Subject: Classroom quadcopter with propeller guards

Hello,

We mould and assemble educational toys, and schools keep asking us for a small quadcopter that a beginner of eight or older can fly indoors. We'd like you to design one, with guards round its propellers. We expect to sell 100,000 a year. It sits at the cheap end of our range, so cost counts in every decision.

It must take off at one button and hold its height by itself. We need six minutes of flight, 40 m of radio reach from our 2.4 GHz handset, and enough lift for 18 g of classroom add-ons, which we strap under the belly. Ready to fly, without add-ons, it should weigh no more than 130 g. With the guards on it has to fit a storage tray 400 mm square and 70 mm high.

It runs on the flat lithium pack that we already stock: 3.7 V, 500 mAh, 25C, 43.3 x 25.5 x 7.5 mm, with a keyed two-pin plug rated 9 A. Old packs swell by up to 1.5 mm. Pupils swap packs without tools and charge them outside the craft.

Children will fly it into walls, and the blades must not touch a flat wall. They will also pick it up by one guard, so allow 2 N up or down anywhere on a guard. It should survive a 450 mm drop onto its feet. It lands on carpet and short dry grass, and spends the holidays in damp cupboards. Teachers should be able to replace whatever breaks or wears with one small screwdriver. We will submit it to EN 71 and EN 62115.

We run moulding, press, machining, printing and assembly shops, and buy castings, springs, rubber, turned and headed parts, motors, electronics, textiles and packaging from regular suppliers.

Regards,
Product manager, educational toys

**Design reasoning**

## What lift and time ask for

My design mass is 104 g. Adding up the pieces gives nearer 118 g, an estimate still to be weighed, so I size the lift at 118 g, or 136 g with add-ons. Each rotor then carries 30 to 34 g in hover and needs a reserve for control.

The pack holds 0.5 Ah x 3.7 V = 1.85 Wh. At an average of 17 W it lasts 6.5 minutes, so power in hover decides the layout.

## Large slow propellers or small fast ones

| Option | Result | Verdict |
|---|---|---|
| 65 mm propellers straight on the motors | Ideal hover power goes with 1/diameter: 135/65 = 2.1 times as much, about 3 minutes | Too short |
| 135 mm propellers straight on 8 mm motors | 4.8 mN·m at 0.5 mN·m per A is 9.6 A; the motor stalls at 3.7 V / 0.42 ohm = 8.8 A | Can't reach full thrust |
| 135 mm propellers, geared 6:1 | 0.94 mN·m at the motor, under 2 A | Chosen |

The rotors stand on a 165 mm square, which leaves 30 mm between discs. With 160 mm propellers and the same gaps the craft would be about 396 mm wide and leave the tray no room.

## Guards that weigh little

A full ring round each propeller would add 313 mm of rim. At 12.4 mm² of PP that is 3.5 g each, or 14 g in all, and takes 118 g to 132 g, over the limit. I use an arc of 137 degrees on the outer side of each rotor. In level flight a flat wall meets the rims 22 mm before it would meet a blade.

Three spokes carry the arc. With 2 N at the middle of the rim and one spoke taking it all, the root sees 2 N x 77 mm / 6.6 mm³ = 23 MPa. At the rim's end twist adds to the bending and makes up to about 25 MPa. PP yields at 25 to 35 MPa by grade, so strength isn't shown. The spoke bends about 19 mm.

## One pod, used four times

The drives could be moulded into the body. But the motors and bushes want a warmer-rated plastic than a shell that has to survive crashes, and a broken drive would cost the whole body. So each drive is a separate pod, and all four pods are alike but for the motor's direction and the propeller's hand.

A 13 mm spigot enters the arm by 12 mm. The shells clamp it with a 1.7 x 12 mm screw. Side wings keep the rotor axis upright, and crush beads 0.1 mm high take up moulding scatter. A sleeve across the spigot keeps the wires off the screw.

## The gear stage in a damp cupboard

Module 0.4 with 10 and 60 teeth gives 14 mm centres. At 6,000 rpm:

| Link | Needed | Available |
|---|---|---|
| Motor | 4.8 / (6 x 0.85) = 0.94 mN·m at 36,000 rpm | 1 mN·m at 2 A, at this speed on a full cell only |
| Teeth | 4.8 N·mm / 12 mm = 0.4 N | 0.47 N / (2 x 0.4 x 0.2 mm²) = 3 MPa at the pinion's tooth roots; PA6 bears over 10 in long running |
| Lower bush | 0.6 N on 2 x 2 mm at 0.63 m/s = 0.1 MPa·m/s, and about 0.06 on its end face from 0.47 N of lift | Oiled bronze takes over 1 |
| Wires and plugs | 2.2 A limit per motor, 8.8 A in all | 2.5 A motor plugs, 9 A battery plug, 12.5 A cell |

The pod is nylon and grows when damp. The wheel's tips are therefore long, 1.15 modules, and the contact ratio is 1.68 / 1.18 = 1.42. If the pod grows by 0.5 %, the centres open by 0.07 mm and the ratio is still about 1.36. But PA6 can grow by 1 to 2 % in lasting damp. That leaves 1.19 at 1 % and less than 1 at 2 %, so the pod needs a plastic that takes up less water.

Lift passes from an E-clip through the wheel's hub and a washer into the lower bush. End play is 0.5 mm. It follows from where the shaft bottoms in its coupler, so no press has to set it.

## A pack that slides in and may swell

The bay leaves 9.5 mm above a cross strap: 7.5 mm of cell, 1.5 mm of swelling and 0.5 mm for scatter. At 9 mm an old pack would have no slack and could be squeezed. I allow 0.3 mm for thick packs and 0.2 mm for the mouldings; the packs are still to be measured. Two tongues in the roof keep a new cell down and give way to an old one.

The door turns on a loose 1.5 mm steel pin, since a pressed one would need a punch. A rib stops the pin at one end and a screw's head at the other. The door's latch is 17 mm wide, 1.1 mm thick and free over 11 mm. To clear its 1.1 mm catch it strains 1.5 % and takes about 6 N at the catch. A thumb presses lower and needs more, about 10 N at 3 mm below.

## Holding height, and stopping when blocked

One 35 mm square board carries the gyro, barometer, receiver, controller and four motor switches. Foam over the barometer keeps the wash off it. The aerial is a quarter wave, 31 mm, laid into the nose. A blocked motor would draw 3.7 V / 0.62 ohm = 6 A, so each has a shunt. The controller is to limit it to 2.2 A and stop all four motors if one stays blocked.

Motor and lamp plugs differ in size, so a motor's plug doesn't go into a lamp's socket. No wire crosses a moving joint.

## Materials and processes at 100,000 a year

| Pieces | Material | Process | What it asks of the shape |
|---|---|---|---|
| Shells, door, gear covers, guards, propellers | PP | Injection moulding | 0.75 to 0.9 mm main walls in the hollow pieces, draft, few slides |
| Pod housings | PA6 | Injection moulding | One slide, for the spigot |
| Lenses | Clear PC | Injection moulding | Snap arms freed by slits |
| Gear wheels | Acetal | Injection moulding | Fed round the bore, to shrink round |
| Pinions | PA6 | Injection moulding | The same |
| Propeller shafts | Stainless steel 304 | Cold heading, grinding | One ground diameter |
| Couplers | Brass C260 | Cold heading, drilling, tapping | Hexagon and bore formed in the die |
| Control and lamp boards | FR4 | Etched and placed | Flat outline |
| Barometer foam | Foam | Die cutting | Plain block |

Motors, bushes, washers, clips, screws, plugs, switch and hinge pin are bought.

## Assembly and repair

Each pod is built first: bushes, motor with pinion, shaft with coupler, washer, wheel, clip, then the gear cover with its lamp. The board goes into the lower shell with its switch and battery socket, the pods drop into the arms, and their plugs go in. The upper shell closes with twelve screws from below. Battery, door with its pin and screw, guards and propellers follow.

Guards and propellers come off with one screw each. So does the battery door, whose pin then slides out. A gear cover has two; behind it the wheel's clip can be levered off with the screwdriver. A motor also needs the body opened, to reach its plug.

## Check against the brief

| Target | Result | Verdict |
|---|---|---|
| Tray 400 x 400 x 70 mm | 346 x 346 x 58 mm | Met without grilles, which must stay within the 12 mm left above |
| 130 g | 104 g aimed at, about 118 g added up without grilles | Missed if grilles are added to today's guards: closing the rims alone makes 118 + 14 = 132 g. To be weighed with the cages named below |
| Six minutes | 6.5 minutes to an empty cell | Missed at those 132 g: hover power goes with weight to the power of 1.5, which leaves 6.5 x (118/132)^1.5 = 5.5 minutes. There is little reserve: about 7 g more for cages and motors uses it up. That they can stay below this is still to be shown, and the time to be tested. With add-ons it is 6.5 x (118/136)^1.5 = 5.3 minutes; whether the six must hold then too is to be asked |
| 18 g of add-ons | Estimated thrust is 4 x 48 g / 136 g = 1.41 times the weight on a full cell, 4 x 40 / 136 = 1.18 at 3.7 V | Missed for the second half of a charge. Needs motors of lower resistance that keep a reserve for control to the end of a charge, perhaps heavier and dearer. Under the door 17.6 mm are free; the add-ons' height, and a strap that doesn't bar the door, are to be settled with you |
| One-button take-off, height hold | Sensors fitted, firmware to be written | To be tested |
| 40 m reach | Quarter-wave aerial | To be tested |
| Pack: fit, swelling, no tools | 26 x 43.8 x 9.5 mm of room; latch takes 10 N or more from a thumb | Fit met at nominal size, with 9.5 - 7.5 - 1.5 = 0.5 mm left for scatter; the packs' own scatter is to be measured, and swelling and opening by a child are to be tested |
| Flat wall | 22 mm to spare before the rim bends, over 15 mm at 30 degrees of tilt | Met at a gentle touch; hard hits to be tested |
| 2 N on a guard | Up to about 25 MPa in the spoke | Stiffness missed, strength not shown: stiffer spokes and the PP grade to be worked out; toes, pod and shells to be tested |
| 450 mm drop | 0.118 x 9.81 x 0.45 = 0.5 J | To be tested, above all the door latch |
| Grass and damp | Gear cover with narrow vents, long teeth | Missed in lasting damp, where the gears can lose their mesh: pod's plastic to be changed, then tested |
| One screwdriver | All screws cross-recessed; the door's pin is loose behind one of them | Met; a motor means opening the body |
| EN 71, EN 62115 | Guards, current limit | Missed while the discs are open; to be tested with the cages |
| Low cost | | Not costed; parts, moulds and assembly to be priced before release |

Dangers that must go:
- The discs are open from above, from below between the spokes, and on the inner side, so fingers can reach the blades there. Each guard must be redrawn as a light cage, with a screwed-on grille that keeps a child's fingers out on all these sides, and weight, lift and flight time must be worked out again with it.
- A hard upward push on a rim in flight can bring a spoke to the blades. There is 13 mm of air at the blade tip, and 2 N uses about 10 mm of it in the spoke alone. The spokes must be stiffened until 2 N leaves air there with toes, pod and shells bending too.

Still open:
- The open door rests 5.8 mm from its pin and is 58 mm long, so a careless hand has a ten-to-one lever and can bend it. Its stop must move farther from the pin.
- Either propeller fits any coupler. Only moulded dots, one or two, on blades and arms show which goes where. A wrong one tips the craft over, so each hand needs its own fit of hub and coupler.

I haven't put the grilles, the stiffer spokes, the motors of lower resistance, the pod's new plastic, the door's new stop or the keyed propellers into the model that follows. It can't be released before they are in.

design.py (build123d, millimetres) builds the pieces and their assembly, and ends with product, the parts list, where each made piece names the folder of its shop programs. Its other words: bodies: what moves as one, the first standing still; joins: how the copies of a body hold; joints: a tree, each at 0 in the pose drawn; after: joints that move first; holds_by: the pair that keeps a setting, or hand, or load; lifted: off the floor for this move; stops: copies that meet at the end of a range; couples: gears, screws, belts and cables; cables: drawn only; order: each copy with the way it comes from, and how far; show: about six seconds of the product at work; limbs: a latch, tab or flap that bends as part of its piece; yearly: how many are made in a year; spec: the ratings, loads, sizes and flows of such a product; drives: what moves each axis; tools: tool points with their payload; balances: it walks, flies, swims or balances. Part 1 of 2:

FILE: design.py
"""Geared toy quadcopter with propeller guards. The nose points to -y."""

import math
from functools import cache

from build123d import *


# ---- Layout. Shells, pods and guards keep their height above the floor; a pod's origin is on its rotor axis, +x outward.
ROTOR_SQUARE = 165
ROTOR_R = ROTOR_SQUARE / math.sqrt(2)
SEAM = 33
WALL = 0.8
RIB = 0.75
DRAFT, FINE_DRAFT = 1, 0.6  # on walls; on ribs, bosses and core pins
PLAY = 0.1
LEAD_IN = 0.3
UP, DOWN = [0, 0, 1], [0, 0, -1]
# name, direction of the arm, direction of the blades, hand (1: anticlockwise from above)
ARMS = [("rear left", 45, -67, 1), ("rear right", 135, 58, -1), ("front right", 225, -28, 1), ("front left", 315, 28, -1)]

# ---- Screws for plastics, 1.7 x 5
SCREW_D, SCREW_L, SCREW_HEAD_D, SCREW_HEAD_H = 1.7, 5, 3.2, 1.4
PILOT_D, CLEAR_D, HEAD_BORE_D, BOSS_D, TUBE_D = 1.35, 1.9, 3.5, 3.4, 5.2
BOSS_SPIGOT, TUBE_FLOOR = 0.8, 1.1
SCREW_SEAT = SEAM - BOSS_SPIGOT - TUBE_FLOOR
ARM_SCREW_L, ARM_SCREW_GRIP = 12, 4  # the last screw of each arm clamps the pod's spigot between the shells
SHELL_BOSS_H = 5.5  # the lower shell's tubes rise to short bosses under the crown

# ---- Shells. A line of the plan is (distance from the centre at the waist, slope along the arms, roundness of the waist).
POD_LENGTH = 32.7
ARM_END = ROTOR_R - POD_LENGTH
RIM_LINE = (35, 0.76, 12.5)
TOP_LINE = (16, 1.04, 14)
BELLY_LINE = (24, 0.89, 14)
CROWN = (18.5, 7.4)  # height over the seam at the centre and at the arm's end
BELLY = (11.5, 7.3)
CROWN_ROUNDNESS = 30
PANEL_STEP = 0.4
TOP_FLANK, BELLY_FLANK = (0.42, 0.45, 0.36), (0.68, 0.6, 0.14)  # how far a flank rises upright, how wide its shoulder is, and how far it falls there
BAND, BAND_SLOPE = 0.28, 0.3  # between the raised panel and the crease of each top flank: share of the flank's width, slope
STREAK_X, STREAK_Y, STREAK_D = 0.22, (24, 43), 2.6  # styling ridges on the side flanks: share of the way down from the crease, span, size
SHELL_SCREWS, ARM_SCREW_AT = (41, 59), 77.5  # along each arm
MARK_D, MARK_PITCH = 1.3, 2.3  # one dot on the clockwise propellers, two on the others
ARM_MARK_AT = 66  # the same dots under their arms
SADDLE_AT = 73.3
VENTS, VENT_SIZE = (46.5, 50, 53.5), (1.6, 9)
RIB_LOW, RIB_HALF_GAPS, LUG = 28, (12.5, 9), 1.4

# ---- Battery bay, door and switch
BOX_HALF_LENGTH, BOX_BOTTOM = 33, 20
BAY_W, BAY_TOP = 28, 31.7  # takes a 500 mAh pouch cell, which may swell by 1.5, and leaves 0.5 for scatter
ROOF = BAY_TOP + WALL
CELL = (25.5, 43.3, 7.5)
CELL_Y, CELL_Z, CELL_GUIDE, CELL_PLAY = -0.5, 22.2, 12, 0.25
STRAP_W, STRAP_T, STRAP_RAMP, RAMP = 9, 1, 0.7, 20  # the cell slides in over ramps of this angle
STRAP_RAMP_W = CELL[0] + 2 * CELL_PLAY  # the strap's roots keep their full thickness
KEEPER_Y, KEEPER_SLIT = -11, 1.2  # two tongues of the roof, from the strap's window to here, keep the cell down and give way as it swells
CELL_STOP_W, CELL_STOP_Z = 23, (23, 26.4)  # flat walls take the cell's ends: the foot of the front one, the top of the rear one
HINGE_Y, HINGE_D, HINGE_L, KNUCKLE_R, KNUCKLE_W, DOOR_SWING = -26.5, 1.5, 32, 1.6, 3, 148
HINGE_Z = BOX_BOTTOM + KNUCKLE_R
HINGE_SCREW_X, HINGE_SCREW_SEAT = HINGE_L / 2 + PLAY + SCREW_HEAD_D / 2, 22.6  # the screw's head keeps the loose pin in
BAY_FRONT = HINGE_Y - KNUCKLE_R - 0.3
DOOR_STOP = HINGE_Y - KNUCKLE_R * math.tan(math.radians(DOOR_SWING / 2))
DOOR_W, DOOR_END, DOOR_T, DOOR_FLANGE = BAY_W - 0.4, 32, 0.9, 23.6
RUNNER_Y, RUNNER_H, RUNNER_RAMP = (-19, 29), 2.4, 8  # two runners under the door carry its flanges past the strap, so that it can't sag off its latch
LATCH_W, LATCH_SLIT, LATCH_HEAD, LATCH_CATCH, LATCH_BEND, LATCH_WINDOW = 17, 1.2, 3.4, 1.1, 7.7, 3.8
LATCH_Y, LATCH_T, LATCH_ROOT = 30, 1.1, 21.5  # its front face, its thickness, and the top of the thick floor that it stands on
GATE_PAD, GATE_PAD_D = (BAY_W / 2 + 1.9, 8), 3.2  # takes the sprue, beside the bay
SWITCH, SWITCH_X, SWITCH_THROW, KNOB = (3.7, 8.6, 3.6), -28.8, 2, 1.5
KNOB_L, SWITCH_PIN, SWITCH_PITCH = 6.3, 2.5, 2.5
SWITCH_Z = SEAM - SWITCH[2]
POWER_SOCKET, POWER_PLUG, POWER_GRIP, POWER_PITCH = (6.4, 4, 6), (5, 2.8, 4), 4.5, 2  # two pins at 2.0 pitch
POWER_Y, POWER_POCKET_H = 25.3, 3.5  # the socket stands on the bay's roof, clear of the cell's way, and is plugged from below

# ---- Control board
BOARD, BOARD_CORNER, BOARD_T, BOARD_Z, BOARD_HOLES = 35, 2, 1, 36.6, (26.4, 29)
BOARD_TOP = BOARD_Z + BOARD_T
BOARD_KEY, BOARD_KEY_D = (1.6, -15), 2  # a pin of the lower shell lets the board in one way round only
MOTOR_SOCKET_AT, LAMP_SOCKET_AT = (7.3, 14.4), (14.3, 7.8)
SOCKET, SOCKET_PITCH, PLUG = (4.25, 3.2, 4.2), 1.25, (3.2, 2.2, 4)  # motors: Molex PicoBlade, two pins
LAMP_SOCKET, LAMP_PITCH, LAMP_PLUG = (4, 2.9, 4.25), 1, (3, 2, 5)  # lamps: JST SH, two pins; a motor's plug doesn't go in
SOCKET_FLOOR, SOCKET_OFFSET = 1.2, 0.45
BATTERY_PADS, SWITCH_PADS, AERIAL_PAD = [(2.3, 15), (-2.3, 15)], [(-15.3, 1.8), (-15.3, -1.8)], (-2.5, -14)
THIN_WIRE, MOTOR_WIRE, THICK_WIRE = 0.6, 0.8, 1.1  # 32, 26 and 24 AWG
BAROMETER_AT, FOAM = (-0.5, 7), (6, 6, 6)
FOAM_GRIP, FOAM_SQUEEZE = 3, 0.4  # the upper shell holds the foam, dry, over the barometer, so that its port breathes

# ---- Pods
POD_R, POD_TAIL_R, POD_LEDGE, POD_TOP, POD_SLOPE, WELL_WALL = 13.3, 7.9, 0.9, 39.3, 3.3, 1.15
FLOOR = SEAM + WALL
COLLAR_R, COLLAR_W, NECK_R = 8.8, 2.4, 7.8
COLLAR_X = PLAY - POD_LENGTH
SPIGOT_R, SPIGOT_L = 6.5, 12
WINGS = (3, 16.2, 1.2)  # clamped between the shells' ribs, they keep the rotor's axis upright
CRUSH, BEAD_D, BEAD_ANGLE = 0.1, 1.2, 40  # beads on spigot and wings bite into the shells and take up the scatter of the mouldings
SLEEVE_X, SLEEVE_D = ARM_SCREW_AT - ROTOR_R, (3.6, 5)  # a sleeve across the spigot keeps the wires off the arm's screw and boss
ARM_SCREW_SEAT = SEAM - SPIGOT_R - 0.9
ARM_BOSS_Z = ARM_SCREW_SEAT + ARM_SCREW_L - ARM_SCREW_GRIP
HOOK_R, HOOK_W, HOOK_PLAY = 7.4, 0.85, 0.15  # the gear cover's collar hooks round a flange on the spigot
HOOK_END = COLLAR_X + 2 * HOOK_W + HOOK_PLAY
CAP_D, CAP_TOP, CAP_HOLE = 13, 45, 2.4
CAP_VENT, CAP_VENT_ANGLE = (3.4, 3.2, 37), 60  # length, width, top: the propeller blows through the cap's foot and along the motor
MOTOR_RIBS = (-125, -90, 90, 125)  # with the spine they grip the can over nearly all its length
MOTOR_BEAD_D, MOTOR_CRUSH = 0.6, 0.12  # beads on the outer two ribs keep the can pressed to the spine when the nylon swells
SPINE_T = 0.85  # one web from the motor through the bearing tower to the guard's post
DISH_R = 9
SIDE_RIB = (-12, 9.1)
POD_SCREW = (-25.5, 3.9)
COVER_BOTTOM, COVER_KNEE, COVER_TUCK = 20.8, 23.5, 3
FOOT_X, FOOT = -12.8, [(0, 5.6, 5), (2.5, 8, 7.6), (COVER_BOTTOM + 1.5, 10.8, 9.8)]  # height, length, width
FOOT_HOLE_D, FOOT_HOLE_TOP, FOOT_HOLE_SUNK = 1.2, 3.5, 0.4
LENS_X, LENS_W, LENS_BOTTOM, LENS_GRIP, LENS_CORNER = 4, 9.6, 12, 2.8, 3
LENS_ARM_W, LENS_ARM_T, LENS_SLIT, LENS_BARB, LENS_BARB_Z = 2.4, 1.1, 1, 0.4, 22.4  # two snap arms
COVER_VENTS = [(7, 1.4, 1, 7.3), (7, 1.4, 1, -7.3)]  # length, width, x, y; air from the cap's and the arm's vents passes the motor and leaves here
WIRE_HOOK_AT, WIRE_HOOK = (-9.2, 5.75), (1.2, 1.7, 0.95)  # length, reach, room: two open hooks keep the lamp's wires off the gears
LAMP_BOARD, LAMP_BOARD_T, LAMP_PAD = 6.8, 0.8, (-1.6, 1.4)
LAMP_BOARD_Z = COVER_BOTTOM - LAMP_BOARD_T - PLAY

# ---- Drive: coreless motor 8 x 16.5 and one spur stage
MODULE, PINION_TEETH, WHEEL_TEETH, SHIFT, BACKLASH = 0.4, 10, 60, 0.4, 0.1
PINION_TOOTH, WHEEL_TOOTH = (0.9, 1.5), (1.15, 1.25)  # addendum and dedendum in modules; the wheel's long tips stay in mesh when the nylon pod swells
MOTOR_X = -MODULE * (PINION_TEETH + WHEEL_TEETH) / 2
MOTOR_D, MOTOR_L, MOTOR_SHAFT_D, MOTOR_SHAFT_L, MOTOR_BOSS = 8, 16.5, 1, 5, 0.7
MOTOR_Z = CAP_TOP - WALL - MOTOR_BOSS - MOTOR_L
PINION_Z, PINION_W = MOTOR_Z - MOTOR_SHAFT_L, 4.2  # pressed on until the shaft's end meets the anvil, flush with it
WHEEL_Z, WHEEL_W, WHEEL_HUB_D, WHEEL_HUB_H = 24, 2, 4.4, 3
WHEEL_RIM, WHEEL_WEB, WHEEL_HOLES, WHEEL_HOLE_R, WHEEL_HOLE_D = 1.8, 1, 6, 6.4, 4.8
BUSH_D, BUSH_L, SHAFT_D = 4, 2, 2  # sintered bush 2 x 4 x 2
WASHER_T, END_PLAY, RUNNING_PLAY = 0.3, 0.4, 0.03
PRESS, MOTOR_PRESS, METAL_PRESS = 0.08, 0.1, 0.06  # interference on knurls and bush seats in plastics, on the motor's ribs, and on the knurl in brass
KNURL = 0.04  # what a knurl adds to a wire's diameter
BUSH_Z = (WHEEL_Z + WHEEL_HUB_H + WASHER_T + END_PLAY, 36)
COUPLER_Z = BUSH_Z[1] + BUSH_L
TOWER_D, TOWER_Z = 5.8, (BUSH_Z[0] + 0.2, COUPLER_Z - 0.3)  # the bushes stand a little proud
COUPLER_AF, COUPLER_L, COUPLER_ROUND, COUPLER_THREAD = 4, 13, 7, 4
SHAFT_GRIP, BORE_CHAMFER = 4, 0.2  # the shaft is pressed home on the floor of the coupler's bore
CLIP_D, CLIP_GROOVE_D, CLIP_T, CLIP_MOUTH, CLIP_PLAY = 3, 1.2, 0.3, 1, 0.05  # DIN 6799 1.2; with it off, the wheel and then the motor come out
SHAFT_TAIL_D, SHAFT_TAIL, SHAFT_FLAT = 1.5, 0.8, 0.6  # the tail below the clip; from the axis to the flat that drives the wheel
CLIP_Z = WHEEL_Z - PLAY - CLIP_T
SHAFT_Z = CLIP_Z - SHAFT_TAIL
SHAFT_L = COUPLER_Z + SHAFT_GRIP - SHAFT_Z
SHAFT_FLAT_L = WHEEL_Z + WHEEL_HUB_H - LEAD_IN + CLIP_PLAY - SHAFT_Z

# ---- Propellers, with the origin on top of the coupler
PROP_Z = COUPLER_Z + COUPLER_L
PROP_R = 67.5
HUB_D, HUB_BOTTOM, HUB_CAP_D, HUB_CAP_Z, HUB_TOP = 7.8, -5.5, 9.2, 4.4, 7
HUB_RING_D, HUB_RING_H, BLADE_MARK_AT = 7.6, 0.9, 8
PROP_SCREW_D, PROP_SCREW_PITCH, PROP_SCREW_L, PROP_SCREW_SEAT, HUB_RECESS_D = 1.6, 0.35, 8, 4.8, 4.6
LEADING_EDGE = [(0, 2.7), (12.7, 7.6), (PROP_R, 4.1)]
TRAILING_EDGE = [(PROP_R, -3.9), (17.5, -10.8), (7, -5.2), (0, -3.4)]
BLADE = [(1, 24, 1.3, 3.9), (17, 21.5, 1.15, 3.9), (34, 17.5, 1, 3.7), (51, 14, 0.9, 3.5), (69, 11, 0.8, 3.4)]  # radius, pitch angle, thickness, height
CAMBER, BLADE_LAND, BLADE_NOSE = 0.04, 0.5, 0.25  # share of the chord, thickness of the tail, length of the round nose
AEROFOIL = [(-0.02, 0), (0.1, 0.6), (0.3, 0.95), (0.6, 1), (0.88, 0.8), (1, 0.3)]  # share of the chord from the trailing edge, share of the thickness beyond the land
GUSSET = [(2, 2.5, HUB_BOTTOM + 0.6, 5), (12.3, 6.2, 5.55, 6.1)]  # under each leading edge: radius, offset, bottom, top

# ---- Guards
GUARD_X, GUARD_R, GUARD_Z, GUARD_HALF_ARC, SPOKE_ANGLE = 11.5, 80.5, 48.5, 68.5, 45
RIM_MIDDLE, RIM_END, KNOB_D = (3.3, 4.8), (2.8, 3.3), 4.3
SPOKE_ROOT, SPOKE_TIP, SPOKE_BOW, SPOKE_DIP = (2.8, 4.9), (2.3, 3.6), 2.9, 7
ROOT_R, ROOT_INNER_R, ROOT_OUTER_R, ROOT_HALF_ARC, ROOT_SPOKE_ANGLE = 12.7, 11, 14.3, 66, 50
ROOT_Z = (FLOOR + POD_TOP) / 2
TONGUE_X, TONGUE_W, TONGUE_T = 8.5, 3, 1.3
PIP_D, PIP_R, POST_TOP, GUARD_SCREW_SEAT = 2.6, 12.9, 36.4, 38
TOE, TOE_AT = (5, 2.6, 1.6), (7.1, 8.3)  # the guard slides in, and two toes under the well's wall hold its root down


# ---- Shapes that several pieces use

def polar(radius, angle, x=0):
    return (x + radius * math.cos(math.radians(angle)), radius * math.sin(math.radians(angle)))


def lean(height, draft=DRAFT):
    return abs(height) * math.tan(math.radians(draft))


def peg(d, z0, z1, x=0, y=0, draft=FINE_DRAFT):
    """A round boss or core pin, d across at z0, that narrows toward z1."""
    base = Plane((x, y, z0), z_dir=(0, 0, z1 - z0))
    if not draft:
        return Solid.make_cylinder(d / 2, abs(z1 - z0), base)
    return Solid.make_cone(d / 2, d / 2 - lean(z1 - z0, draft), abs(z1 - z0), base)


def pad(length, width, z0, z1, x=0, y=0, draft=DRAFT, radius=0):
    """A rectangular rib, block or pocket, length x width at z0, that narrows toward z1."""
    with BuildPart() as block:
        for z, less in ((z0, 0), (z1, 2 * lean(z1 - z0, draft))):
            with BuildSketch(Plane((x, y, z))):
                if radius:
                    RectangleRounded(length - less, width - less, radius)
                else:
                    Rectangle(length - less, width - less)
        loft(ruled=True)
    return block.part


def prism(corners, plane, thickness):
    """An outline drawn in a plane and extruded to both sides of it."""
    with BuildPart() as solid:
        with BuildSketch(plane):
            Polygon(*corners, align=None)
        extrude(amount=thickness / 2, both=True)
    return solid.part


def turned(profile, axis=Axis.Z, arc=360):
    """A solid of revolution from corners in the XZ plane."""
    with BuildPart() as solid:
        with BuildSketch(Plane.XZ):
            Polygon(*profile, align=None)
        revolve(axis=axis, revolution_arc=arc)
    return solid.part


def sector(inner, outer, z0, z1, start, end):
    """A part of a ring, of these sizes at z0, that narrows toward z1."""
    with BuildPart() as part:
        for z, less in ((z0, 0), (z1, lean(z1 - z0, 1.3))):
            turn = math.degrees(less / inner)
            angles = (start + turn, (start + end) / 2, end - turn)
            with BuildSketch(Plane.XY.offset(z)):
                with BuildLine():
                    near, far = (ThreePointArc(*[polar(r, angle) for angle in angles]) for r in (inner + less, outer - less))
                    Line(near @ 0, far @ 0)
                    Line(near @ 1, far @ 1)
                make_face()
        loft(ruled=True)
    return part.part


def on_arms(*shapes):
    return [shape.rotate(Axis.Z, arm[1]) for arm in ARMS for shape in shapes]


def marks(hand, at):
    """The places, along a blade or an arm, of the dots that tell its hand."""
    return [at + k * MARK_PITCH for k in range(2 if hand > 0 else 1)]


def screw_bores(x, y=0, joint=SEAM):
    """From below: the counterbore, the clearance hole and the seat of the boss that locates the other half."""
    seat = joint - BOSS_SPIGOT - TUBE_FLOOR
    return [peg(HEAD_BORE_D + 2 * lean(seat - BOX_BOTTOM, FINE_DRAFT), BOX_BOTTOM, seat, x, y), peg(CLEAR_D, seat - 1, joint, x, y, 0),
            peg(BOSS_D + 3 * PLAY, joint + 1, joint - BOSS_SPIGOT, x, y)]


def screw_tube(x, y=0, joint=SEAM):
    return peg(TUBE_D, joint, BOX_BOTTOM, x, y, -FINE_DRAFT)


def screw_boss(x, y=0, top=CAP_TOP, joint=SEAM):
    return peg(BOSS_D, joint - BOSS_SPIGOT, top, x, y, -FINE_DRAFT)


def screw_pilot(x, y, top, joint=SEAM):
    """Cored up to the wall, so that the boss leaves no sink."""
    return peg(PILOT_D + 0.05, joint - BOSS_SPIGOT, top, x, y)


def knurl(d, z0, z1):
    """Straight ridges raised on a wire."""
    with BuildPart() as ridges:
        with BuildSketch(Plane.XY.offset(z0)):
            Polygon(*[polar((d + KNURL * (1 - 3 * (k % 2))) / 2, 15 * k) for k in range(24)], align=None)
        extrude(amount=z1 - z0)
    return ridges.part


def lead_in(d, mouth, way, x=0, y=0, size=LEAD_IN):
    """The chamfer at the mouth of a bore that runs up (1) or down (-1) from there."""
    return peg(d + 2 * size, mouth, mouth + way * (size + 0.1), x, y, 45)


# ---- Shells

def plan_y(x, line):
    waist, slope, roundness = line
    return waist - roundness + math.hypot(roundness, slope * x)


def crown_height(r, side):
    centre, end = CROWN if side > 0 else BELLY
    fall = plan_y(r, (0, 1, CROWN_ROUNDNESS)) / plan_y(ARM_END, (0, 1, CROWN_ROUNDNESS))
    return centre - (centre - end) * fall


def shell_joint(at):
    """The height at which a screw tube of the lower shell meets its boss."""
    return round(SEAM + crown_height(at, 1) - SHELL_BOSS_H, 1)


def flank_points(x, side, inset=0):
    """Points (y, z) of the flank between two arms: four control points from the seam upward and, on top, the band's end at the raised panel."""
    panel, (rise, shoulder, fall), band = (TOP_LINE, TOP_FLANK, BAND) if side > 0 else (BELLY_LINE, BELLY_FLANK, 0)
    rim, edge = plan_y(x, RIM_LINE), plan_y(x, panel)
    high = crown_height(math.hypot(x, edge), side) - PANEL_STEP
    crease = Vector(edge, high) + Vector(1, -BAND_SLOPE) * band * (rim - edge)
    points = [Vector(rim, -0.3), Vector(rim - 0.04 * high, rise * high), crease + Vector(shoulder, -fall) * (rim - crease.X), crease]
    points += [Vector(edge, high)] if band else []
    # An inset is taken square to the wall, which crosses the section at a slant
    oblique = math.hypot(1, plan_y(x + 0.5, RIM_LINE) - plan_y(x - 0.5, RIM_LINE))
    normals = [Vector(a.Y - b.Y, b.X - a.X).normalized() for a, b in zip(points, points[1:])]
    shifts = [normal * inset * math.hypot(oblique * normal.X, normal.Y) for normal in normals]
    moves = [Vector(-inset * oblique, 0), *[(shifts[k] + shifts[k + 1]) / (1 + normals[k].dot(normals[k + 1])) for k in range(len(normals) - 1)],
             shifts[-1] + (points[-1] - points[-2]).normalized() * inset * oblique * 0.6]
    return [((point + move).X, SEAM + side * (point + move).Y) for point, move in zip(points, moves)]


@cache
def skin(side, inset=0):
    """The body above (1) or below (-1) the seam: a shallow dome with four flanks carved out between the arms."""
    far = SEAM + side * 25
    with BuildPart() as flank:
        for x in range(-66, 67, 6):
            points = flank_points(x, side, inset)
            with BuildSketch(Plane.YZ.offset(x)):
                with BuildLine():
                    Bezier(*points[:4])
                    Polyline(*points[3:], (points[-1][0] - 1, far), (130, far), (130, points[0][1]), points[0])
                make_face()
        loft()
    with BuildPart() as body:
        with BuildSketch(Plane.XZ):
            with BuildLine():
                crown = Spline([(r, SEAM + side * (crown_height(r, side) - inset)) for r in range(0, 91, 10)])
                Polyline(crown @ 1, (90, SEAM), (0, SEAM), crown @ 0)
            make_face()
        revolve(axis=Axis.Z)
        across = 2 * (ARM_END - inset)
        add(pad(across, across, SEAM, far).rotate(Axis.Z, 45), mode=Mode.INTERSECT)
        for quarter in range(4):
            add(flank.part.rotate(Axis.Z, 90 * quarter), mode=Mode.SUBTRACT)
    return body.part


def streak():
    """A slim spindle that lies mostly sunk in a side flank."""
    def spot(x):
        y, z, _ = Edge.make_bezier(*flank_points(x, 1, STREAK_D / 2 - 0.5)[:4]) @ (1 - STREAK_X)
        return Vector(y, x, z)

    start, end = STREAK_Y
    with BuildPart() as ridge:
        for share, size in ((0, 0.45), (0.2, 0.85), (0.45, 1), (0.75, 0.85), (1, 0.45)):
            with BuildSketch(Plane(spot(start + share * (end - start)), z_dir=spot(end) - spot(start))):
                Circle(size * STREAK_D / 2)
        loft()
    return ridge.part


def saddle(grow=0):
    """The seat of a pod's spigot in the end of an arm along x."""
    return Solid.make_cylinder(SPIGOT_R + grow, SPIGOT_L + 4, Plane((ARM_END - SPIGOT_L - 1, 0, SEAM), x_dir=(0, 0, 1), z_dir=(1, 0, 0)))


def make_upper_shell():
    bosses = [(at, shell_joint(at)) for at in SHELL_SCREWS] + [(ARM_SCREW_AT, ARM_BOSS_Z + BOSS_SPIGOT)]
    with BuildPart() as room:
        add(skin(1, WALL))
        ribs = [pad(RIB, 40, shell_joint(at) + 0.5, CAP_TOP + 5, at, draft=-FINE_DRAFT) for at in SHELL_SCREWS]
        add(on_arms(pad(RIB, 30, SEAM + WINGS[2], CAP_TOP, SADDLE_AT, draft=-FINE_DRAFT), *ribs), mode=Mode.SUBTRACT)
        add([switch_keeper(), *socket_keepers(), foam_holder()], mode=Mode.SUBTRACT)
    with BuildPart() as shell:
        add(skin(1))
        ridges = [streak(), streak().mirror(Plane.XZ)]
        add(ridges + [ridge.mirror(Plane.YZ) for ridge in ridges])
        add(room.part, mode=Mode.SUBTRACT)
        add(on_arms(saddle()), mode=Mode.SUBTRACT)
        # Screw bosses
        add(on_arms(*[screw_boss(at, 0, SEAM + crown_height(at, 1) - WALL / 2, joint) for at, joint in bosses]))
        add(on_arms(*[screw_pilot(at, 0, SEAM + crown_height(at, 1) - WALL - 0.05, joint) for at, joint in bosses]), mode=Mode.SUBTRACT)
    return shell.part


def socket_keepers():
    """Two ribs that hold the battery socket down in its pocket."""
    wide, deep, high = POWER_SOCKET
    return [pad(RIB, deep + 1, ROOF + high + PLAY, SEAM + CROWN[0], way * (wide - RIB) / 2, POWER_Y + 0.5, -FINE_DRAFT) for way in (-1, 1)]


def foam_holder():
    """Crossed ribs whose four prongs grip the barometer's foam."""
    seat, span = BOARD_TOP + FOAM[2] - FOAM_SQUEEZE, FOAM[0] + 2 * WALL
    with BuildPart() as holder:
        add([pad(*size, seat - FOAM_GRIP, SEAM + CROWN[0], *BAROMETER_AT, -FINE_DRAFT) for size in ((span, RIB), (RIB, span))])
        add(pad(FOAM[0], FOAM[1], seat - FOAM_GRIP, seat, *BAROMETER_AT, math.degrees(FOAM_SQUEEZE / FOAM_GRIP)), mode=Mode.SUBTRACT)
    return holder.part


def switch_keeper():
    """The rib that holds the switch down in its cradle."""
    return pad(8, RIB, SEAM + PLAY, CAP_TOP + 5, SWITCH_X - SWITCH[0] - 2, draft=-FINE_DRAFT)


def belly_box(inset=0):
    """The battery box that stands out under the body."""
    return pad(BAY_W + 2 * WALL + 0.5 - 2 * inset, 2 * (BOX_HALF_LENGTH - inset), BAY_TOP - 2, BOX_BOTTOM + inset, radius=1.5 - inset)


def bay(grow=0):
    """The room for the cell, open below and at the rear."""
    length = 75
    return pad(BAY_W + 0.3 + 2 * grow, length + 2 * grow, BOX_BOTTOM - 1, BAY_TOP + grow, y=BAY_FRONT + length / 2, draft=FINE_DRAFT)


def door_stop(grow=0):
    """The slope under the nose that lets the door swing forward until it lies on the battery box's edge."""
    slope, reach = math.radians(180 - DOOR_SWING + 4), BAY_FRONT + 0.5 - DOOR_STOP
    low = BOX_BOTTOM + grow / math.cos(slope)
    corners = [(DOOR_STOP - 2, low - 2 * math.tan(slope)), (DOOR_STOP + reach, low - 2 * math.tan(slope)), (DOOR_STOP + reach, low + reach * math.tan(slope))]
    return prism(corners, Plane.YZ, BAY_W + 4) & pad(BAY_W + 0.3 + 2 * grow, 4 * BOX_HALF_LENGTH, BOX_BOTTOM - 1, BAY_TOP + grow, draft=FINE_DRAFT)


def strap_window(low=CELL_Z):
    return pad(BAY_W + 0.4, STRAP_W + 0.5, ROOF + 1, low, draft=FINE_DRAFT)


def cell_guides():
    """Strap, edge guides and the ribs under the roof's tongues, each with a ramp toward the rear, and the wall that stops the cell."""
    run, half = 1 / math.tan(math.radians(RAMP)), STRAP_W / 2
    side, top, wall = CELL[0] / 2 + CELL_PLAY, CELL_Z + CELL[2] + CELL_PLAY, BAY_W / 2 + 0.3
    front, stop = BAY_FRONT - WALL / 2, CELL_Y - CELL[1] / 2 - CELL_PLAY
    with BuildPart() as guides:
        add(pad(BAY_W + WALL, STRAP_W, CELL_Z, CELL_Z - STRAP_T))
        add(prism([(half, CELL_Z - STRAP_RAMP), (half, CELL_Z), (half - STRAP_RAMP * run, CELL_Z)], Plane.YZ, STRAP_RAMP_W), mode=Mode.SUBTRACT)
        add(pad(CELL_STOP_W, RIB, CELL_STOP_Z[0], BAY_TOP + 0.4, y=stop - RIB / 2, draft=-FINE_DRAFT))
        for way in (-1, 1):
            add(pad(RIB + 0.15, stop - front - 0.2, BAY_TOP + 0.4, CELL_Z + 2, way * CELL[0] / 4, (front + stop - 0.2) / 2, FINE_DRAFT))
            for y in (-CELL_GUIDE, CELL_GUIDE):
                with BuildSketch(Plane.XY.offset(BAY_TOP + 0.4)):
                    Polygon(*[(way * x, y + along) for x, along in ((wall, -0.5), (wall, 0.5 + (wall - side) * run), (side - 0.05, 0.5), (side - 0.05, -0.5))][::way], align=None)
                extrude(amount=DOOR_FLANGE + 0.5 - BAY_TOP - 0.4, taper=FINE_DRAFT)
            near, far = -half - 0.5, KEEPER_Y + 0.2
            corners = [(far, BAY_TOP + 0.4), (far, top), (near - (BAY_TOP - top) * run, top), (near, BAY_TOP), (near, BAY_TOP + 0.4)]
            add(prism(corners, Plane.YZ.offset(way * KEEPER_SLIT), RIB + 0.05))
    return guides.part


def vents():
    return on_arms(*[pad(*VENT_SIZE, BOX_BOTTOM + 2, BOX_BOTTOM + 7, at, radius=0.6) for at in VENTS])


def arm_marks():
    """Raised dots under each arm tell which propeller it takes."""
    return [peg(MARK_D, SEAM - 2, SEAM - crown_height(at, -1) - 0.3, at, draft=0).rotate(Axis.Z, arm[1]) for arm in ARMS for at in marks(arm[3], ARM_MARK_AT)]


def roof_openings():
    """The latch's window, and the one that passes the battery's plug with its key."""
    return [pad(LATCH_W + 0.8, LATCH_WINDOW, SEAM + 1, BAY_TOP - 1, y=DOOR_END + PLAY - LATCH_WINDOW / 2, draft=FINE_DRAFT),
            pad(POWER_PLUG[0] + 0.4, POWER_PLUG[1] + 0.8, ROOF + 0.5, BAY_TOP - 0.5, y=POWER_Y, draft=FINE_DRAFT)]


def keeper_slits():
    """Free the roof's two tongues, which stay rooted at the bay's side walls."""
    length = KEEPER_SLIT / 2 - KEEPER_Y
    return [pad(STRAP_RAMP_W - LEAD_IN, KEEPER_SLIT, ROOF + 0.5, BAY_TOP - 0.5, y=KEEPER_Y - KEEPER_SLIT / 2, draft=3, radius=0.5),
            pad(KEEPER_SLIT, length, ROOF + 0.5, BAY_TOP - 0.5, y=-length / 2, draft=3)]


def socket_pocket():
    """Holds the battery socket over its window."""
    wide, deep, top = POWER_SOCKET[0] + 2 * PLAY, POWER_SOCKET[1] + 2 * PLAY, ROOF + POWER_POCKET_H
    with BuildPart() as pocket:
        add(pad(wide + 2 * WALL + 0.1, deep + 2 * WALL + 0.1, ROOF - 0.4, top, y=POWER_Y, draft=FINE_DRAFT))
        add(pad(wide, deep, ROOF, top, y=POWER_Y, draft=-FINE_DRAFT), mode=Mode.SUBTRACT)
        add(pad(wide + 2 * LEAD_IN, deep + 2 * LEAD_IN, top, top - 1, y=POWER_Y, draft=30), mode=Mode.SUBTRACT)
    return pocket.part


def knob_notch():
    return pad(8, KNOB + SWITCH_THROW + 0.5, SEAM + 1, SWITCH_Z + 0.7, SWITCH_X - SWITCH[0] - 1)


def make_lower_shell():
    deep, long, _ = SWITCH
    with BuildPart() as frames:  # cross ribs whose ends locate the upper shell
        for at, half_gap in zip(SHELL_SCREWS, RIB_HALF_GAPS):
            add(pad(RIB, 44, SEAM + LUG, BOX_BOTTOM, at, draft=-FINE_DRAFT))
            add(pad(8, 2 * half_gap + 3, SEAM + 2 * LUG, RIB_LOW, at, draft=12), mode=Mode.SUBTRACT)
    with BuildPart() as cradle:
        add(pad(deep + 7, long + 2 * (PLAY + WALL), SEAM - 0.8, BOX_BOTTOM, SWITCH_X - deep / 2 - 2.5 + PLAY, draft=-FINE_DRAFT))
        add(pad(deep + 2 * PLAY + 0.1, long + 2 * PLAY + 0.1, SEAM, SWITCH_Z, SWITCH_X - deep / 2, draft=FINE_DRAFT), mode=Mode.SUBTRACT)
        add(pad(deep + 16, long - 1.4, SEAM, BOX_BOTTOM - 1, SWITCH_X - deep / 2, draft=FINE_DRAFT), mode=Mode.SUBTRACT)
    with BuildPart() as room:
        add([skin(-1, WALL), belly_box(WALL)])
        add([bay(WALL), door_stop(WALL), cradle.part], mode=Mode.SUBTRACT)
        add(on_arms(pad(RIB, 30, SEAM + 1, BOX_BOTTOM, SADDLE_AT, draft=-FINE_DRAFT), *frames.solids()), mode=Mode.SUBTRACT)
    with BuildPart() as lugs:
        add(on_arms(*frames.solids()))
        add(skin(1, WALL + 2 * PLAY), mode=Mode.INTERSECT)
    with BuildPart() as tubes:
        add(on_arms(*[screw_tube(at, 0, shell_joint(at)) for at in SHELL_SCREWS]))
        add(skin(-1, WALL / 2) + pad(2 * ARM_END, 2 * ARM_END, SEAM - 2, CAP_TOP, draft=0), mode=Mode.INTERSECT)
    with BuildPart() as shell:
        add([skin(-1), belly_box(), *arm_marks()])
        add(room.part, mode=Mode.SUBTRACT)
        add([*on_arms(peg(TUBE_D, SEAM - SPIGOT_R + 1, ARM_SCREW_SEAT - SCREW_HEAD_H, ARM_SCREW_AT)), peg(GATE_PAD_D, BOX_BOTTOM, BOX_BOTTOM + 2.2, *GATE_PAD, -5)])
        add([bay(), door_stop(), knob_notch(), *on_arms(saddle())], mode=Mode.SUBTRACT)
        add([lugs.part, tubes.part])
        add(on_arms(*[bore for at in SHELL_SCREWS for bore in screw_bores(at, 0, shell_joint(at))]), mode=Mode.SUBTRACT)
        add(on_arms(peg(HEAD_BORE_D, ARM_SCREW_SEAT, BOX_BOTTOM, ARM_SCREW_AT, draft=-FINE_DRAFT), peg(CLEAR_D, BOX_BOTTOM, SEAM, ARM_SCREW_AT, draft=0)), mode=Mode.SUBTRACT)
        # Guides for the cell, the socket's pocket, board posts and key, vents and hinge holes
        add([*cell_guides().solids(), socket_pocket()])
        posts = [place.position for place in GridLocations(*BOARD_HOLES, 2, 2).local_locations]
        add([peg(BOSS_D + 0.2, BOARD_Z, ROOF - 0.5, at.X, at.Y, -FINE_DRAFT) for at in posts])
        add([peg(PILOT_D + 0.05, BOARD_Z, ROOF, at.X, at.Y) for at in posts], mode=Mode.SUBTRACT)
        add([peg(BOARD_KEY_D - 0.3, BOARD_TOP, ROOF - 0.5, *BOARD_KEY, -FINE_DRAFT), peg(BOARD_KEY_D - 0.3, BOARD_TOP, BOARD_TOP + 1, *BOARD_KEY, 20)])
        add([strap_window(), *roof_openings(), *keeper_slits(), *vents()], mode=Mode.SUBTRACT)
        add(hinge_hole(HINGE_D + PLAY / 2), mode=Mode.SUBTRACT)
        # The hinge pin lies loose between a rib and the head of a screw
        at, top = (HINGE_SCREW_X, HINGE_Y), HINGE_SCREW_SEAT + SCREW_L + 0.2
        add([pad(WALL, 2 * KNUCKLE_R, HINGE_SCREW_SEAT + 0.2, BOX_BOTTOM + LEAD_IN, -(HINGE_L + WALL) / 2 - PLAY, HINGE_Y),
             peg(BOSS_D, top + WALL, HINGE_SCREW_SEAT, *at, -FINE_DRAFT)])
        add([peg(HEAD_BORE_D, HINGE_SCREW_SEAT, BOX_BOTTOM, *at, -FINE_DRAFT), peg(PILOT_D + 0.05, HINGE_SCREW_SEAT, top, *at)], mode=Mode.SUBTRACT)
    return shell.part


def hinge_hole(d):
    return Solid.make_cylinder(d / 2, BAY_W + 6, Plane((-BAY_W / 2 - 3, HINGE_Y, HINGE_Z), z_dir=(1, 0, 0)))


def latch_width():
    return pad(LATCH_W, 8, BOX_BOTTOM + DOOR_T, ROOF + LATCH_HEAD + 1, y=DOOR_END - RIB, draft=FINE_DRAFT)


def make_battery_door():
    """Hinged at the front of the bay; the middle of its rear wall is a latch that hooks over the bay's roof."""
    top, inner, back, tip = BOX_BOTTOM + DOOR_T, DOOR_END - RIB, LATCH_Y + LATCH_T, DOOR_END + PLAY + LATCH_CATCH
    stop = CELL_Y + CELL[1] / 2 + CELL_PLAY
    with BuildPart() as rear_wall:
        add(prism([(inner - 0.2, top), (DOOR_END, top), (DOOR_END - 0.1, BAY_TOP - 0.3), (inner - 0.1, BAY_TOP - 0.3)], Plane.YZ, DOOR_W))
        side = (DOOR_W - LATCH_W) / 2 - LATCH_SLIT
        add(Compound([pad(side, 4, top, BAY_TOP, way * (DOOR_W - side) / 2, inner, FINE_DRAFT) for way in (-1, 1)]), mode=Mode.INTERSECT)
    with BuildPart() as latch:  # its ramp starts far enough forward to meet the window's edge on the door's arc
        add(prism([(LATCH_Y, top), (back, top), (back + 0.12, ROOF), (tip, ROOF), (tip, ROOF + 0.5),
                   (LATCH_Y + 0.85, ROOF + LATCH_HEAD), (LATCH_Y + 0.35, ROOF + LATCH_HEAD)], Plane.YZ, LATCH_W))
        add(latch_width(), mode=Mode.INTERSECT)
    with BuildPart() as runner:
        (front, rear), low = RUNNER_Y, BOX_BOTTOM - RUNNER_H
        add(pad(WALL, rear - front, BOX_BOTTOM, low, (DOOR_W - WALL) / 2, (front + rear) / 2, FINE_DRAFT))
        add(prism([(front, BOX_BOTTOM), (front + RUNNER_RAMP, low), (rear - RUNNER_RAMP, low), (rear, BOX_BOTTOM)], Plane.YZ, 2 * DOOR_W), mode=Mode.INTERSECT)
    with BuildPart() as door:
        add(pad(DOOR_W, DOOR_END - HINGE_Y, BOX_BOTTOM, top, y=(DOOR_END + HINGE_Y) / 2, draft=0))
        add(pad(LATCH_W + LATCH_SLIT, 2, BOX_BOTTOM - 1, top, y=back + 1, draft=0), mode=Mode.SUBTRACT)
        add([*rear_wall.solids(), latch.part, runner.part, runner.part.mirror(Plane.YZ)])
        for way in (-1, 1):
            with BuildSketch(Plane.YZ.offset(way * DOOR_W / 2)):
                with Locations((HINGE_Y, HINGE_Z)):
                    Circle(KNUCKLE_R)
                    Rectangle(KNUCKLE_R, KNUCKLE_R, align=(Align.MIN, Align.MAX))
            extrude(amount=-way * KNUCKLE_W)
        # Flanges that stiffen the door, ribs that keep the cell from tilting on its strap, the cell's rear stop, and the latch's floor
        for flange, rib, start in ((HINGE_Y + 0.5, HINGE_Y + KNUCKLE_R + 0.5, -STRAP_W / 2 - 0.5), (inner + 0.3, stop + 0.4, STRAP_W / 2 + 0.5)):
            for way in (-1, 1):
                add(pad(RIB + 0.05, abs(flange - start), top, DOOR_FLANGE, way * (DOOR_W - RIB - 0.05) / 2, (start + flange) / 2, FINE_DRAFT))
                add(pad(RIB + 0.05, abs(rib - start), top, CELL_Z - PLAY, way * (DOOR_W / 2 - KNUCKLE_W - 1), (start + rib) / 2))
        add(pad(DOOR_W - RIB, RIB + 0.15, top, CELL_STOP_Z[1], y=stop + (RIB + 0.15) / 2, draft=FINE_DRAFT))
        add(pad(DOOR_W - RIB, LATCH_Y - stop, top, LATCH_ROOT, y=(LATCH_Y + stop) / 2 + 0.4))
        add(hinge_hole(HINGE_D + 2 * PLAY), mode=Mode.SUBTRACT)
    return door.part


# ---- Pods

def pod_outline(z, grow=0):
    """The pod's plan: a circle round the gear wheel and a smaller one round the motor, joined by their tangents."""
    big, small = POD_R + grow, POD_TAIL_R + grow
    angle = 90 + math.degrees(math.asin((POD_R - POD_TAIL_R) / -MOTOR_X))
    with BuildSketch(Plane.XY.offset(z)) as outline:
        with BuildLine():
            nose = ThreePointArc(polar(big, -angle), (big, 0), polar(big, angle))
            tail = ThreePointArc(polar(small, angle, MOTOR_X), (MOTOR_X - small, 0), polar(small, -angle, MOTOR_X))
            Line(nose @ 1, tail @ 0)
            Line(tail @ 1, nose @ 0)
        make_face()
    return outline.sketch.face()


def tub(*levels):
    """The pod's plan lofted through (height, growth)."""
    with BuildPart() as solid:
        loft([pod_outline(z, grow) for z, grow in levels], ruled=True)
    return solid.part


def round_arm(profile, side=1, arc=180):
    """A body round the arm's axis from (x, radius): its upper (1) or lower (-1) half, or all of it."""
    with BuildPart() as body:
        with BuildSketch(Plane.XY.offset(SEAM)):
            Polygon((profile[0][0], 0), *profile, (profile[-1][0], 0), align=None)
        revolve(axis=Axis((0, 0, SEAM), (side, 0, 0)), revolution_arc=arc)
    return body.part


def neck(side, inset=0):
    """Half of the collar and neck. With an inset it is the way for the wires."""
    if inset:
        start = HOOK_END - (WALL - inset if side > 0 else 0.5)
        return round_arm([(start, 2), (start + 0.2, NECK_R - inset), (MOTOR_X - 3, NECK_R - inset), (MOTOR_X - 2, 2)], side)
    end = COLLAR_X + COLLAR_W
    return round_arm([(COLLAR_X - 0.1, SPIGOT_R - 1), (COLLAR_X + 0.1, COLLAR_R - 0.2), (COLLAR_X + 0.4, COLLAR_R), (end - 0.4, COLLAR_R), (end, NECK_R + 0.2),
                      (end + 3, NECK_R - 0.1), (MOTOR_X - 3, NECK_R), (MOTOR_X - 1, 2)], side)


def bead(start, end, y, z):
    return Solid.make_cylinder(BEAD_D / 2, end - start, Plane((start, y, z), z_dir=(1, 0, 0)))


def spigot():
    """The tube that the shells clamp, with its wings, crush beads and the flange for the gear cover."""
    tip, flange, wing_x, sunk = -POD_LENGTH - SPIGOT_L, HOOK_END - HOOK_W, SADDLE_AT - ROTOR_R + 0.9, BEAD_D / 2 - CRUSH
    high, across = polar(SPIGOT_R - sunk, BEAD_ANGLE)
    with BuildPart() as tube:
        add(round_arm([(tip, SPIGOT_R - 2), (tip + 0.3, SPIGOT_R - 0.3), (tip + 0.6, SPIGOT_R), (flange, SPIGOT_R), (flange + 0.05, HOOK_R),
                       (HOOK_END - 0.1, HOOK_R), (HOOK_END, SPIGOT_R - 2)], arc=360))
        add(pad(*WINGS[:2], SEAM, SEAM + WINGS[2], wing_x))
        for way in (-1, 1):
            add([bead(tip + 0.7, flange + 0.3, way * across, SEAM + side * high) for side in (-1, 1)])
            add(bead(wing_x - WINGS[0] / 2 + 0.1, wing_x + WINGS[0] / 2 - 0.1, way * (WINGS[1] / 2 - BEAD_D * 0.6), SEAM + WINGS[2] - sunk))
    return tube.part


def sleeve(inset=0):
    """Narrow round the arm's screw, and wide round the upper shell's boss."""
    (narrow, wide), low, high, step = (d / 2 - inset for d in SLEEVE_D), SEAM - COLLAR_R, SEAM + COLLAR_R, ARM_BOSS_Z - WALL + inset
    return turned([(0, low), (narrow - lean(step - low, FINE_DRAFT), low), (narrow, step - 0.7), (wide, step), (wide + lean(high - step, FINE_DRAFT), high), (0, high)]).moved(Pos(SLEEVE_X, 0))


def sleeve_slot():
    """The way of the steel that forms the sleeve's far side, through the spigot's floor."""
    length = HOOK_END + 1 - SLEEVE_X
    return pad(length, SLEEVE_D[1] + 0.55, SEAM - COLLAR_R, SEAM + SPIGOT_R, SLEEVE_X + length / 2 - 0.15, draft=FINE_DRAFT)


def sleeve_bores():
    top = SEAM + SPIGOT_R
    return [peg(CLEAR_D, SEAM - COLLAR_R, top, SLEEVE_X, draft=0), peg(BOSS_D + PLAY, ARM_BOSS_Z, top + 1, SLEEVE_X, draft=-FINE_DRAFT), lead_in(BOSS_D + 0.2, top, -1, SLEEVE_X, size=0.5)]


def spigot_bore(beyond=1):
    start, end = -POD_LENGTH - SPIGOT_L - beyond, HOOK_END + 0.5
    radius = SPIGOT_R - WALL - 0.1
    return round_arm([(start, radius + lean(end - start, FINE_DRAFT)), (end, radius)], arc=360)


def hook_seat(grow=0):
    """The room for the spigot and its flange in the gear cover's collar."""
    lip, bore, groove = COLLAR_X + HOOK_W - grow, SPIGOT_R + HOOK_PLAY + grow, HOOK_R + 2 * PLAY + grow
    end = HOOK_END + HOOK_PLAY + grow
    return round_arm([(COLLAR_X - 1, bore), (lip, bore), (lip + 0.05, groove), (end - 0.1, groove), (end, 2)], arc=360)


def motor_cap(inset=0):
    with BuildPart() as cap:
        add(peg(CAP_D + 0.5 - 2 * inset, SEAM, CAP_TOP - inset, MOTOR_X, draft=1.5))
        if not inset:
            fillet(cap.edges().sort_by(Axis.Z)[-1], 0.5)
    return cap.part


def dish(inset=0):
    """The cone that rises from the floor of the well to the bearing tower."""
    top = TOWER_Z[1] - inset * 1.15
    return turned([(0, SEAM), (DISH_R - inset * 1.2 + 0.4, SEAM), (DISH_R - inset * 1.2, FLOOR - inset * 0.7), (TOWER_D / 2 + 0.4, top), (0, top)])


def pod_hollow(inset):
    """The room under the cap, the neck and the dish."""
    with BuildPart() as shoulder:
        add(tub((SEAM, -inset), (POD_TOP - 1.9 - inset, -inset - 0.4)))
        add(pad(12, 30, SEAM, POD_TOP, MOTOR_X - 6 + WALL - inset), mode=Mode.INTERSECT)
    with BuildPart() as hollow:
        add([shoulder.part, motor_cap(inset), neck(1, inset), dish(inset)])
    return hollow.part


def cap_hole():
    return peg(CAP_HOLE, CAP_TOP + 1, CAP_TOP - WALL - PLAY, MOTOR_X, draft=0)


def cap_vents():
    length, width, top = CAP_VENT
    return [pad(length, width, SEAM - 1, top, CAP_D / 2 - 0.5, radius=0.5).rotate(Axis.Z, way * CAP_VENT_ANGLE).moved(Pos(MOTOR_X, 0)) for way in (-1, 1)]


def toe_windows():
    """Through the floor and the foot of the well's wall, for the guard's toes."""
    inside = peg(2 * ROOT_INNER_R + 0.4, SEAM - 1, POD_TOP)
    return [pad(TOE[0] + 0.5, TOE[1] + 0.4, SEAM - 1, FLOOR + TOE[2] + PLAY / 2, TOE_AT[0], way * TOE_AT[1], FINE_DRAFT) & inside for way in (-1, 1)]

def make_pod_housing():
    """Motor cap, open well with the bearing tower, and the guard's seat."""
    seat_r = ROOT_INNER_R - PLAY
    with BuildPart() as well:
        add(tub((FLOOR, -WELL_WALL - 0.1), (POD_TOP + 1, -WELL_WALL)))
        add(pad(20, 30, FLOOR - 1, POD_TOP + 2, MOTOR_X - 10 + WALL + 0.2), mode=Mode.SUBTRACT)
        add(sector(seat_r - WALL - 0.35, 20, FLOOR - 1, POD_TOP + 2, -ROOT_HALF_ARC - 7.5, ROOT_HALF_ARC + 7.5), mode=Mode.SUBTRACT)
    with BuildPart() as walls:
        add(tub((SEAM, 0), (POD_TOP + 1, -0.14)))
        split(bisect_by=Plane((ROOT_INNER_R - 3, 0, POD_TOP)).rotated((0, -POD_SLOPE, 0)), keep=Keep.BOTTOM)
        fillet(walls.faces().sort_by(Axis.Z)[-1].edges(), 0.7)
        add([peg(1.2, SEAM, POD_TOP - 2, SIDE_RIB[0], way * SIDE_RIB[1], 2) for way in (-1, 1)])
        add(well.part, mode=Mode.SUBTRACT)
        add(sector(seat_r - 0.15, 20, POD_TOP + 1, FLOOR, -ROOT_HALF_ARC - 1.4, ROOT_HALF_ARC + 1.4), mode=Mode.SUBTRACT)
        add(pad(8, TUBE_D + 0.4, POD_TOP + 1, FLOOR, ROOT_R), mode=Mode.SUBTRACT)
    with BuildPart() as crown:
        add([motor_cap(), neck(1)])
        blend = [edge for edge in crown.edges().filter_by(GeomType.BSPLINE) if edge.center().Z > SEAM + 1]
        fillet(blend, 1.5)
    with BuildPart() as ribs:  # the motor's ribs and the spine
        for angle in MOTOR_RIBS:
            add(pad(3.4, RIB, TOWER_Z[0], CAP_TOP, MOTOR_D / 2 - MOTOR_PRESS + 1.7, draft=-FINE_DRAFT).rotate(Axis.Z, angle).moved(Pos(MOTOR_X, 0)))
        start, end = MOTOR_X + MOTOR_D / 2 - 0.2, ROOT_R - PILOT_D / 2 - 0.4
        add(pad(end - start, SPINE_T, TOWER_Z[0], CAP_TOP, (start + end) / 2, draft=-FINE_DRAFT))
        add(peg(MOTOR_D - MOTOR_PRESS, TOWER_Z[0], CAP_TOP, MOTOR_X, draft=0), mode=Mode.SUBTRACT)
        add([peg(MOTOR_BEAD_D, TOWER_Z[0], CAP_TOP, *polar((MOTOR_D + MOTOR_BEAD_D) / 2 - MOTOR_CRUSH, angle, MOTOR_X), 0) for angle in (MOTOR_RIBS[0], MOTOR_RIBS[-1])])
        add(peg(MOTOR_D + 2 * LEAD_IN, TOWER_Z[0], TOWER_Z[0] + 2 * LEAD_IN, MOTOR_X, draft=45), mode=Mode.SUBTRACT)
    with BuildPart() as housing:
        add([walls.part, crown.part, spigot(), dish(), tub((SEAM, POD_LEDGE), (FLOOR, POD_LEDGE - 0.15))])
        # Post for the guard on its pad, with a keel back to the dish
        add([peg(TUBE_D - 0.8, SEAM, FLOOR, ROOT_R), peg(BOSS_D + 0.1, FLOOR - 0.5, POST_TOP, ROOT_R), pad(ROOT_R - TOWER_D + 1, SPINE_T + 0.3, FLOOR - 0.5, POST_TOP, (ROOT_R + TOWER_D - 1) / 2)])
        add(pod_hollow(WALL).cut(ribs.part, *[screw_boss(POD_SCREW[0], way * POD_SCREW[1]) for way in (-1, 1)]), mode=Mode.SUBTRACT)
        add([*(ribs.part & tub((TOWER_Z[0], -2.3), (SEAM, -0.3))).solids(), *[screw_boss(POD_SCREW[0], way * POD_SCREW[1], SEAM) for way in (-1, 1)]])
        add([screw_pilot(POD_SCREW[0], way * POD_SCREW[1], SEAM + math.sqrt((NECK_R - WALL) ** 2 - (POD_SCREW[1] + 0.4) ** 2)) for way in (-1, 1)], mode=Mode.SUBTRACT)
        add(spigot_bore().fuse(sleeve_slot().split(Plane.XY.offset(SEAM), Keep.BOTTOM)).cut(sleeve()), mode=Mode.SUBTRACT)
        add([cap_hole(), *cap_vents(), *toe_windows(), *sleeve_bores(), peg(PILOT_D + 0.05, POST_TOP, SEAM, ROOT_R)], mode=Mode.SUBTRACT)
        # Bearing tower with a seat for a bush at each end; the eight flats of a seat yield as the bush goes in
        add(peg(TOWER_D, TOWER_Z[0], TOWER_Z[1] - WALL / 2, draft=-FINE_DRAFT))
        for z in BUSH_Z:
            with BuildSketch(Plane.XY.offset(z)):
                RegularPolygon((BUSH_D - PRESS) / 2, 8, major_radius=False)
            extrude(amount=BUSH_L, mode=Mode.SUBTRACT)
        add([peg(BUSH_D - 0.8, BUSH_Z[0], COUPLER_Z), lead_in(BUSH_D, TOWER_Z[0], 1), lead_in(BUSH_D, TOWER_Z[1], -1)], mode=Mode.SUBTRACT)
        # Lips that locate the gear cover
        lip_r = POD_R + POD_LEDGE - RIB - 0.25
        add([sector(lip_r - RIB - 0.05, lip_r, SEAM + 0.5, SEAM - 1, start, start + 60) for start in (25, -85)])
    return housing.part


def cover_body(inset=0):
    """Bowl, foot and neck of the gear cover."""
    with BuildPart() as foot:
        for z, length, width in FOOT:
            with BuildSketch(Plane((FOOT_X, 0, z + inset * (1 if z != FOOT[1][0] else 0.4)))) as section:
                Rectangle(length - 2 * inset * (0.55 if z == 0 else 1), width - 2 * inset * (0.55 if z == 0 else 1))
                chamfer(section.vertices(), width / 4 - inset * 0.5)
        loft(ruled=True)
    with BuildPart() as body:
        add(tub((COVER_BOTTOM + inset, -COVER_TUCK - inset * 0.4), (COVER_KNEE + inset * 0.4, 0.3 - inset), (SEAM, POD_LEDGE - inset)))
        add([foot.part, neck(-1, inset)])
    return body.part


def cover_openings():
    """In the floor: windows for the lamp's plug and the lens's barbs, vents, and the windows under the wire hooks; and the drain holes round the foot's tip."""
    low, high, slot = COVER_BOTTOM - 0.5, COVER_BOTTOM + RIB + 0.5, LENS_ARM_T + LENS_BARB + 2 * PLAY
    openings = [pad(3.2, 2 * LAMP_PAD[1] + 1.8, low, high, LENS_X + LAMP_PAD[0], radius=1), *[pad(length, width, low, high, x, y, radius=0.5) for length, width, x, y in COVER_VENTS]]
    for way in (-1, 1):
        openings += [pad(LENS_ARM_W + 0.8, slot, low, LENS_BARB_Z, LENS_X, way * (LENS_W / 2 + 0.07 - slot / 2), FINE_DRAFT),
                     pad(WIRE_HOOK[0] + 0.5, WIRE_HOOK[1] + 0.1, low, COVER_BOTTOM + RIB + WIRE_HOOK[2] + 0.1, WIRE_HOOK_AT[0], way * (WIRE_HOOK_AT[1] + 0.05), 0),
                     peg(FOOT_HOLE_D, -1, FOOT_HOLE_TOP, FOOT_X, way * (FOOT[1][2] / 2 - FOOT_HOLE_SUNK), 0),
                     peg(FOOT_HOLE_D, -1, FOOT_HOLE_TOP, FOOT_X + way * (FOOT[1][1] / 2 - FOOT_HOLE_SUNK), 0, 0)]
    return openings


def wire_hook():
    """Open toward the wall; the wire clicks in under its lip."""
    (x, y), (length, reach, room), floor = WIRE_HOOK_AT, WIRE_HOOK, COVER_BOTTOM + RIB
    post, tip, lip = y - reach / 2, y + reach / 2, floor + room
    return prism([(post - RIB, floor - 0.3), (post, floor - 0.3), (post, lip), (tip - 0.7, lip), (tip - 0.35, lip - 0.4), (tip, lip - 0.4), (tip, lip + 0.3),
                  (tip - 0.45, lip + RIB), (post - RIB, lip + RIB)], Plane.YZ.offset(x), length)


def make_gear_cover():
    with BuildPart() as room:
        add(cover_body(RIB))
        add([screw_tube(POD_SCREW[0], way * POD_SCREW[1]) for way in (-1, 1)], mode=Mode.SUBTRACT)
        # Ledge under the motor
        add(pad(6, RIB + 0.2, MOTOR_Z - 0.05, COVER_BOTTOM - 1, MOTOR_X - MOTOR_D / 2 + 0.9 - 3, draft=-FINE_DRAFT), mode=Mode.SUBTRACT)
        # Ledges for the lens's barbs
        add([pad(LENS_ARM_W + 0.4, 1.2, COVER_BOTTOM, LENS_BARB_Z - 0.15, LENS_X, way * (LENS_W / 2 + 0.4)) for way in (-1, 1)], mode=Mode.SUBTRACT)
    with BuildPart() as cover:
        add(cover_body())
        seat = LENS_W + 2 * PLAY
        add(pad(seat + 2 * WALL, seat + 2 * WALL, COVER_BOTTOM, COVER_BOTTOM - LENS_GRIP, LENS_X, draft=FINE_DRAFT, radius=LENS_CORNER + WALL))
        add(pad(seat, seat, COVER_BOTTOM, COVER_BOTTOM - LENS_GRIP, LENS_X, draft=-FINE_DRAFT, radius=LENS_CORNER), mode=Mode.SUBTRACT)
        add(room.part, mode=Mode.SUBTRACT)
        add([bore for way in (-1, 1) for bore in screw_bores(POD_SCREW[0], way * POD_SCREW[1])], mode=Mode.SUBTRACT)
        add([hook_seat(), *cover_openings()], mode=Mode.SUBTRACT)
        add([wire_hook(), wire_hook().mirror(Plane.XZ)])
    return cover.part


def lens_arm_width():
    return pad(LENS_ARM_W, 2 * LENS_W, COVER_BOTTOM - LENS_GRIP, LENS_BARB_Z + 2, draft=FINE_DRAFT)


def make_lens():
    grip, half = COVER_BOTTOM - LENS_GRIP, LENS_W / 2
    with BuildPart() as arm:
        with BuildSketch(Plane.YZ):
            Polygon((half - LENS_ARM_T - 0.05, grip), (half - 0.05, grip), (half, LENS_BARB_Z), (half + LENS_BARB, LENS_BARB_Z), (half + LENS_BARB, LENS_BARB_Z + 0.25),
                    (half - 0.05, LENS_BARB_Z + 1), (half - LENS_ARM_T + 0.03, LENS_BARB_Z + 1), align=None)
        extrude(amount=LENS_ARM_W, both=True)
        add(lens_arm_width(), mode=Mode.INTERSECT)
    with BuildPart() as lens:
        add(pad(LENS_W, LENS_W, grip, LENS_BOTTOM, draft=1.5, radius=LENS_CORNER))
        fillet(lens.edges().group_by(Axis.Z)[0], 1.5)
        add(pad(LENS_W, LENS_W, grip, COVER_BOTTOM, draft=FINE_DRAFT, radius=LENS_CORNER))
        chamfer(lens.edges().group_by(Axis.Z)[-1], LEAD_IN)
        # A ledge carries the lamp board; two arms snap through the gear cover's floor
        add(pad(LAMP_BOARD + 0.3, LAMP_BOARD + 0.3, COVER_BOTTOM, LAMP_BOARD_Z, radius=2), mode=Mode.SUBTRACT)
        add(pad(LAMP_BOARD - 0.8, LAMP_BOARD, LAMP_BOARD_Z, LENS_BOTTOM + 1.2, draft=1.5, radius=2), mode=Mode.SUBTRACT)
        add(pad(LENS_ARM_W + 2 * LENS_SLIT, 2 * LENS_W, grip, COVER_BOTTOM + 1, draft=-DRAFT), mode=Mode.SUBTRACT)
        add([arm.part, arm.part.rotate(Axis.Z, 180)])
    return lens.part
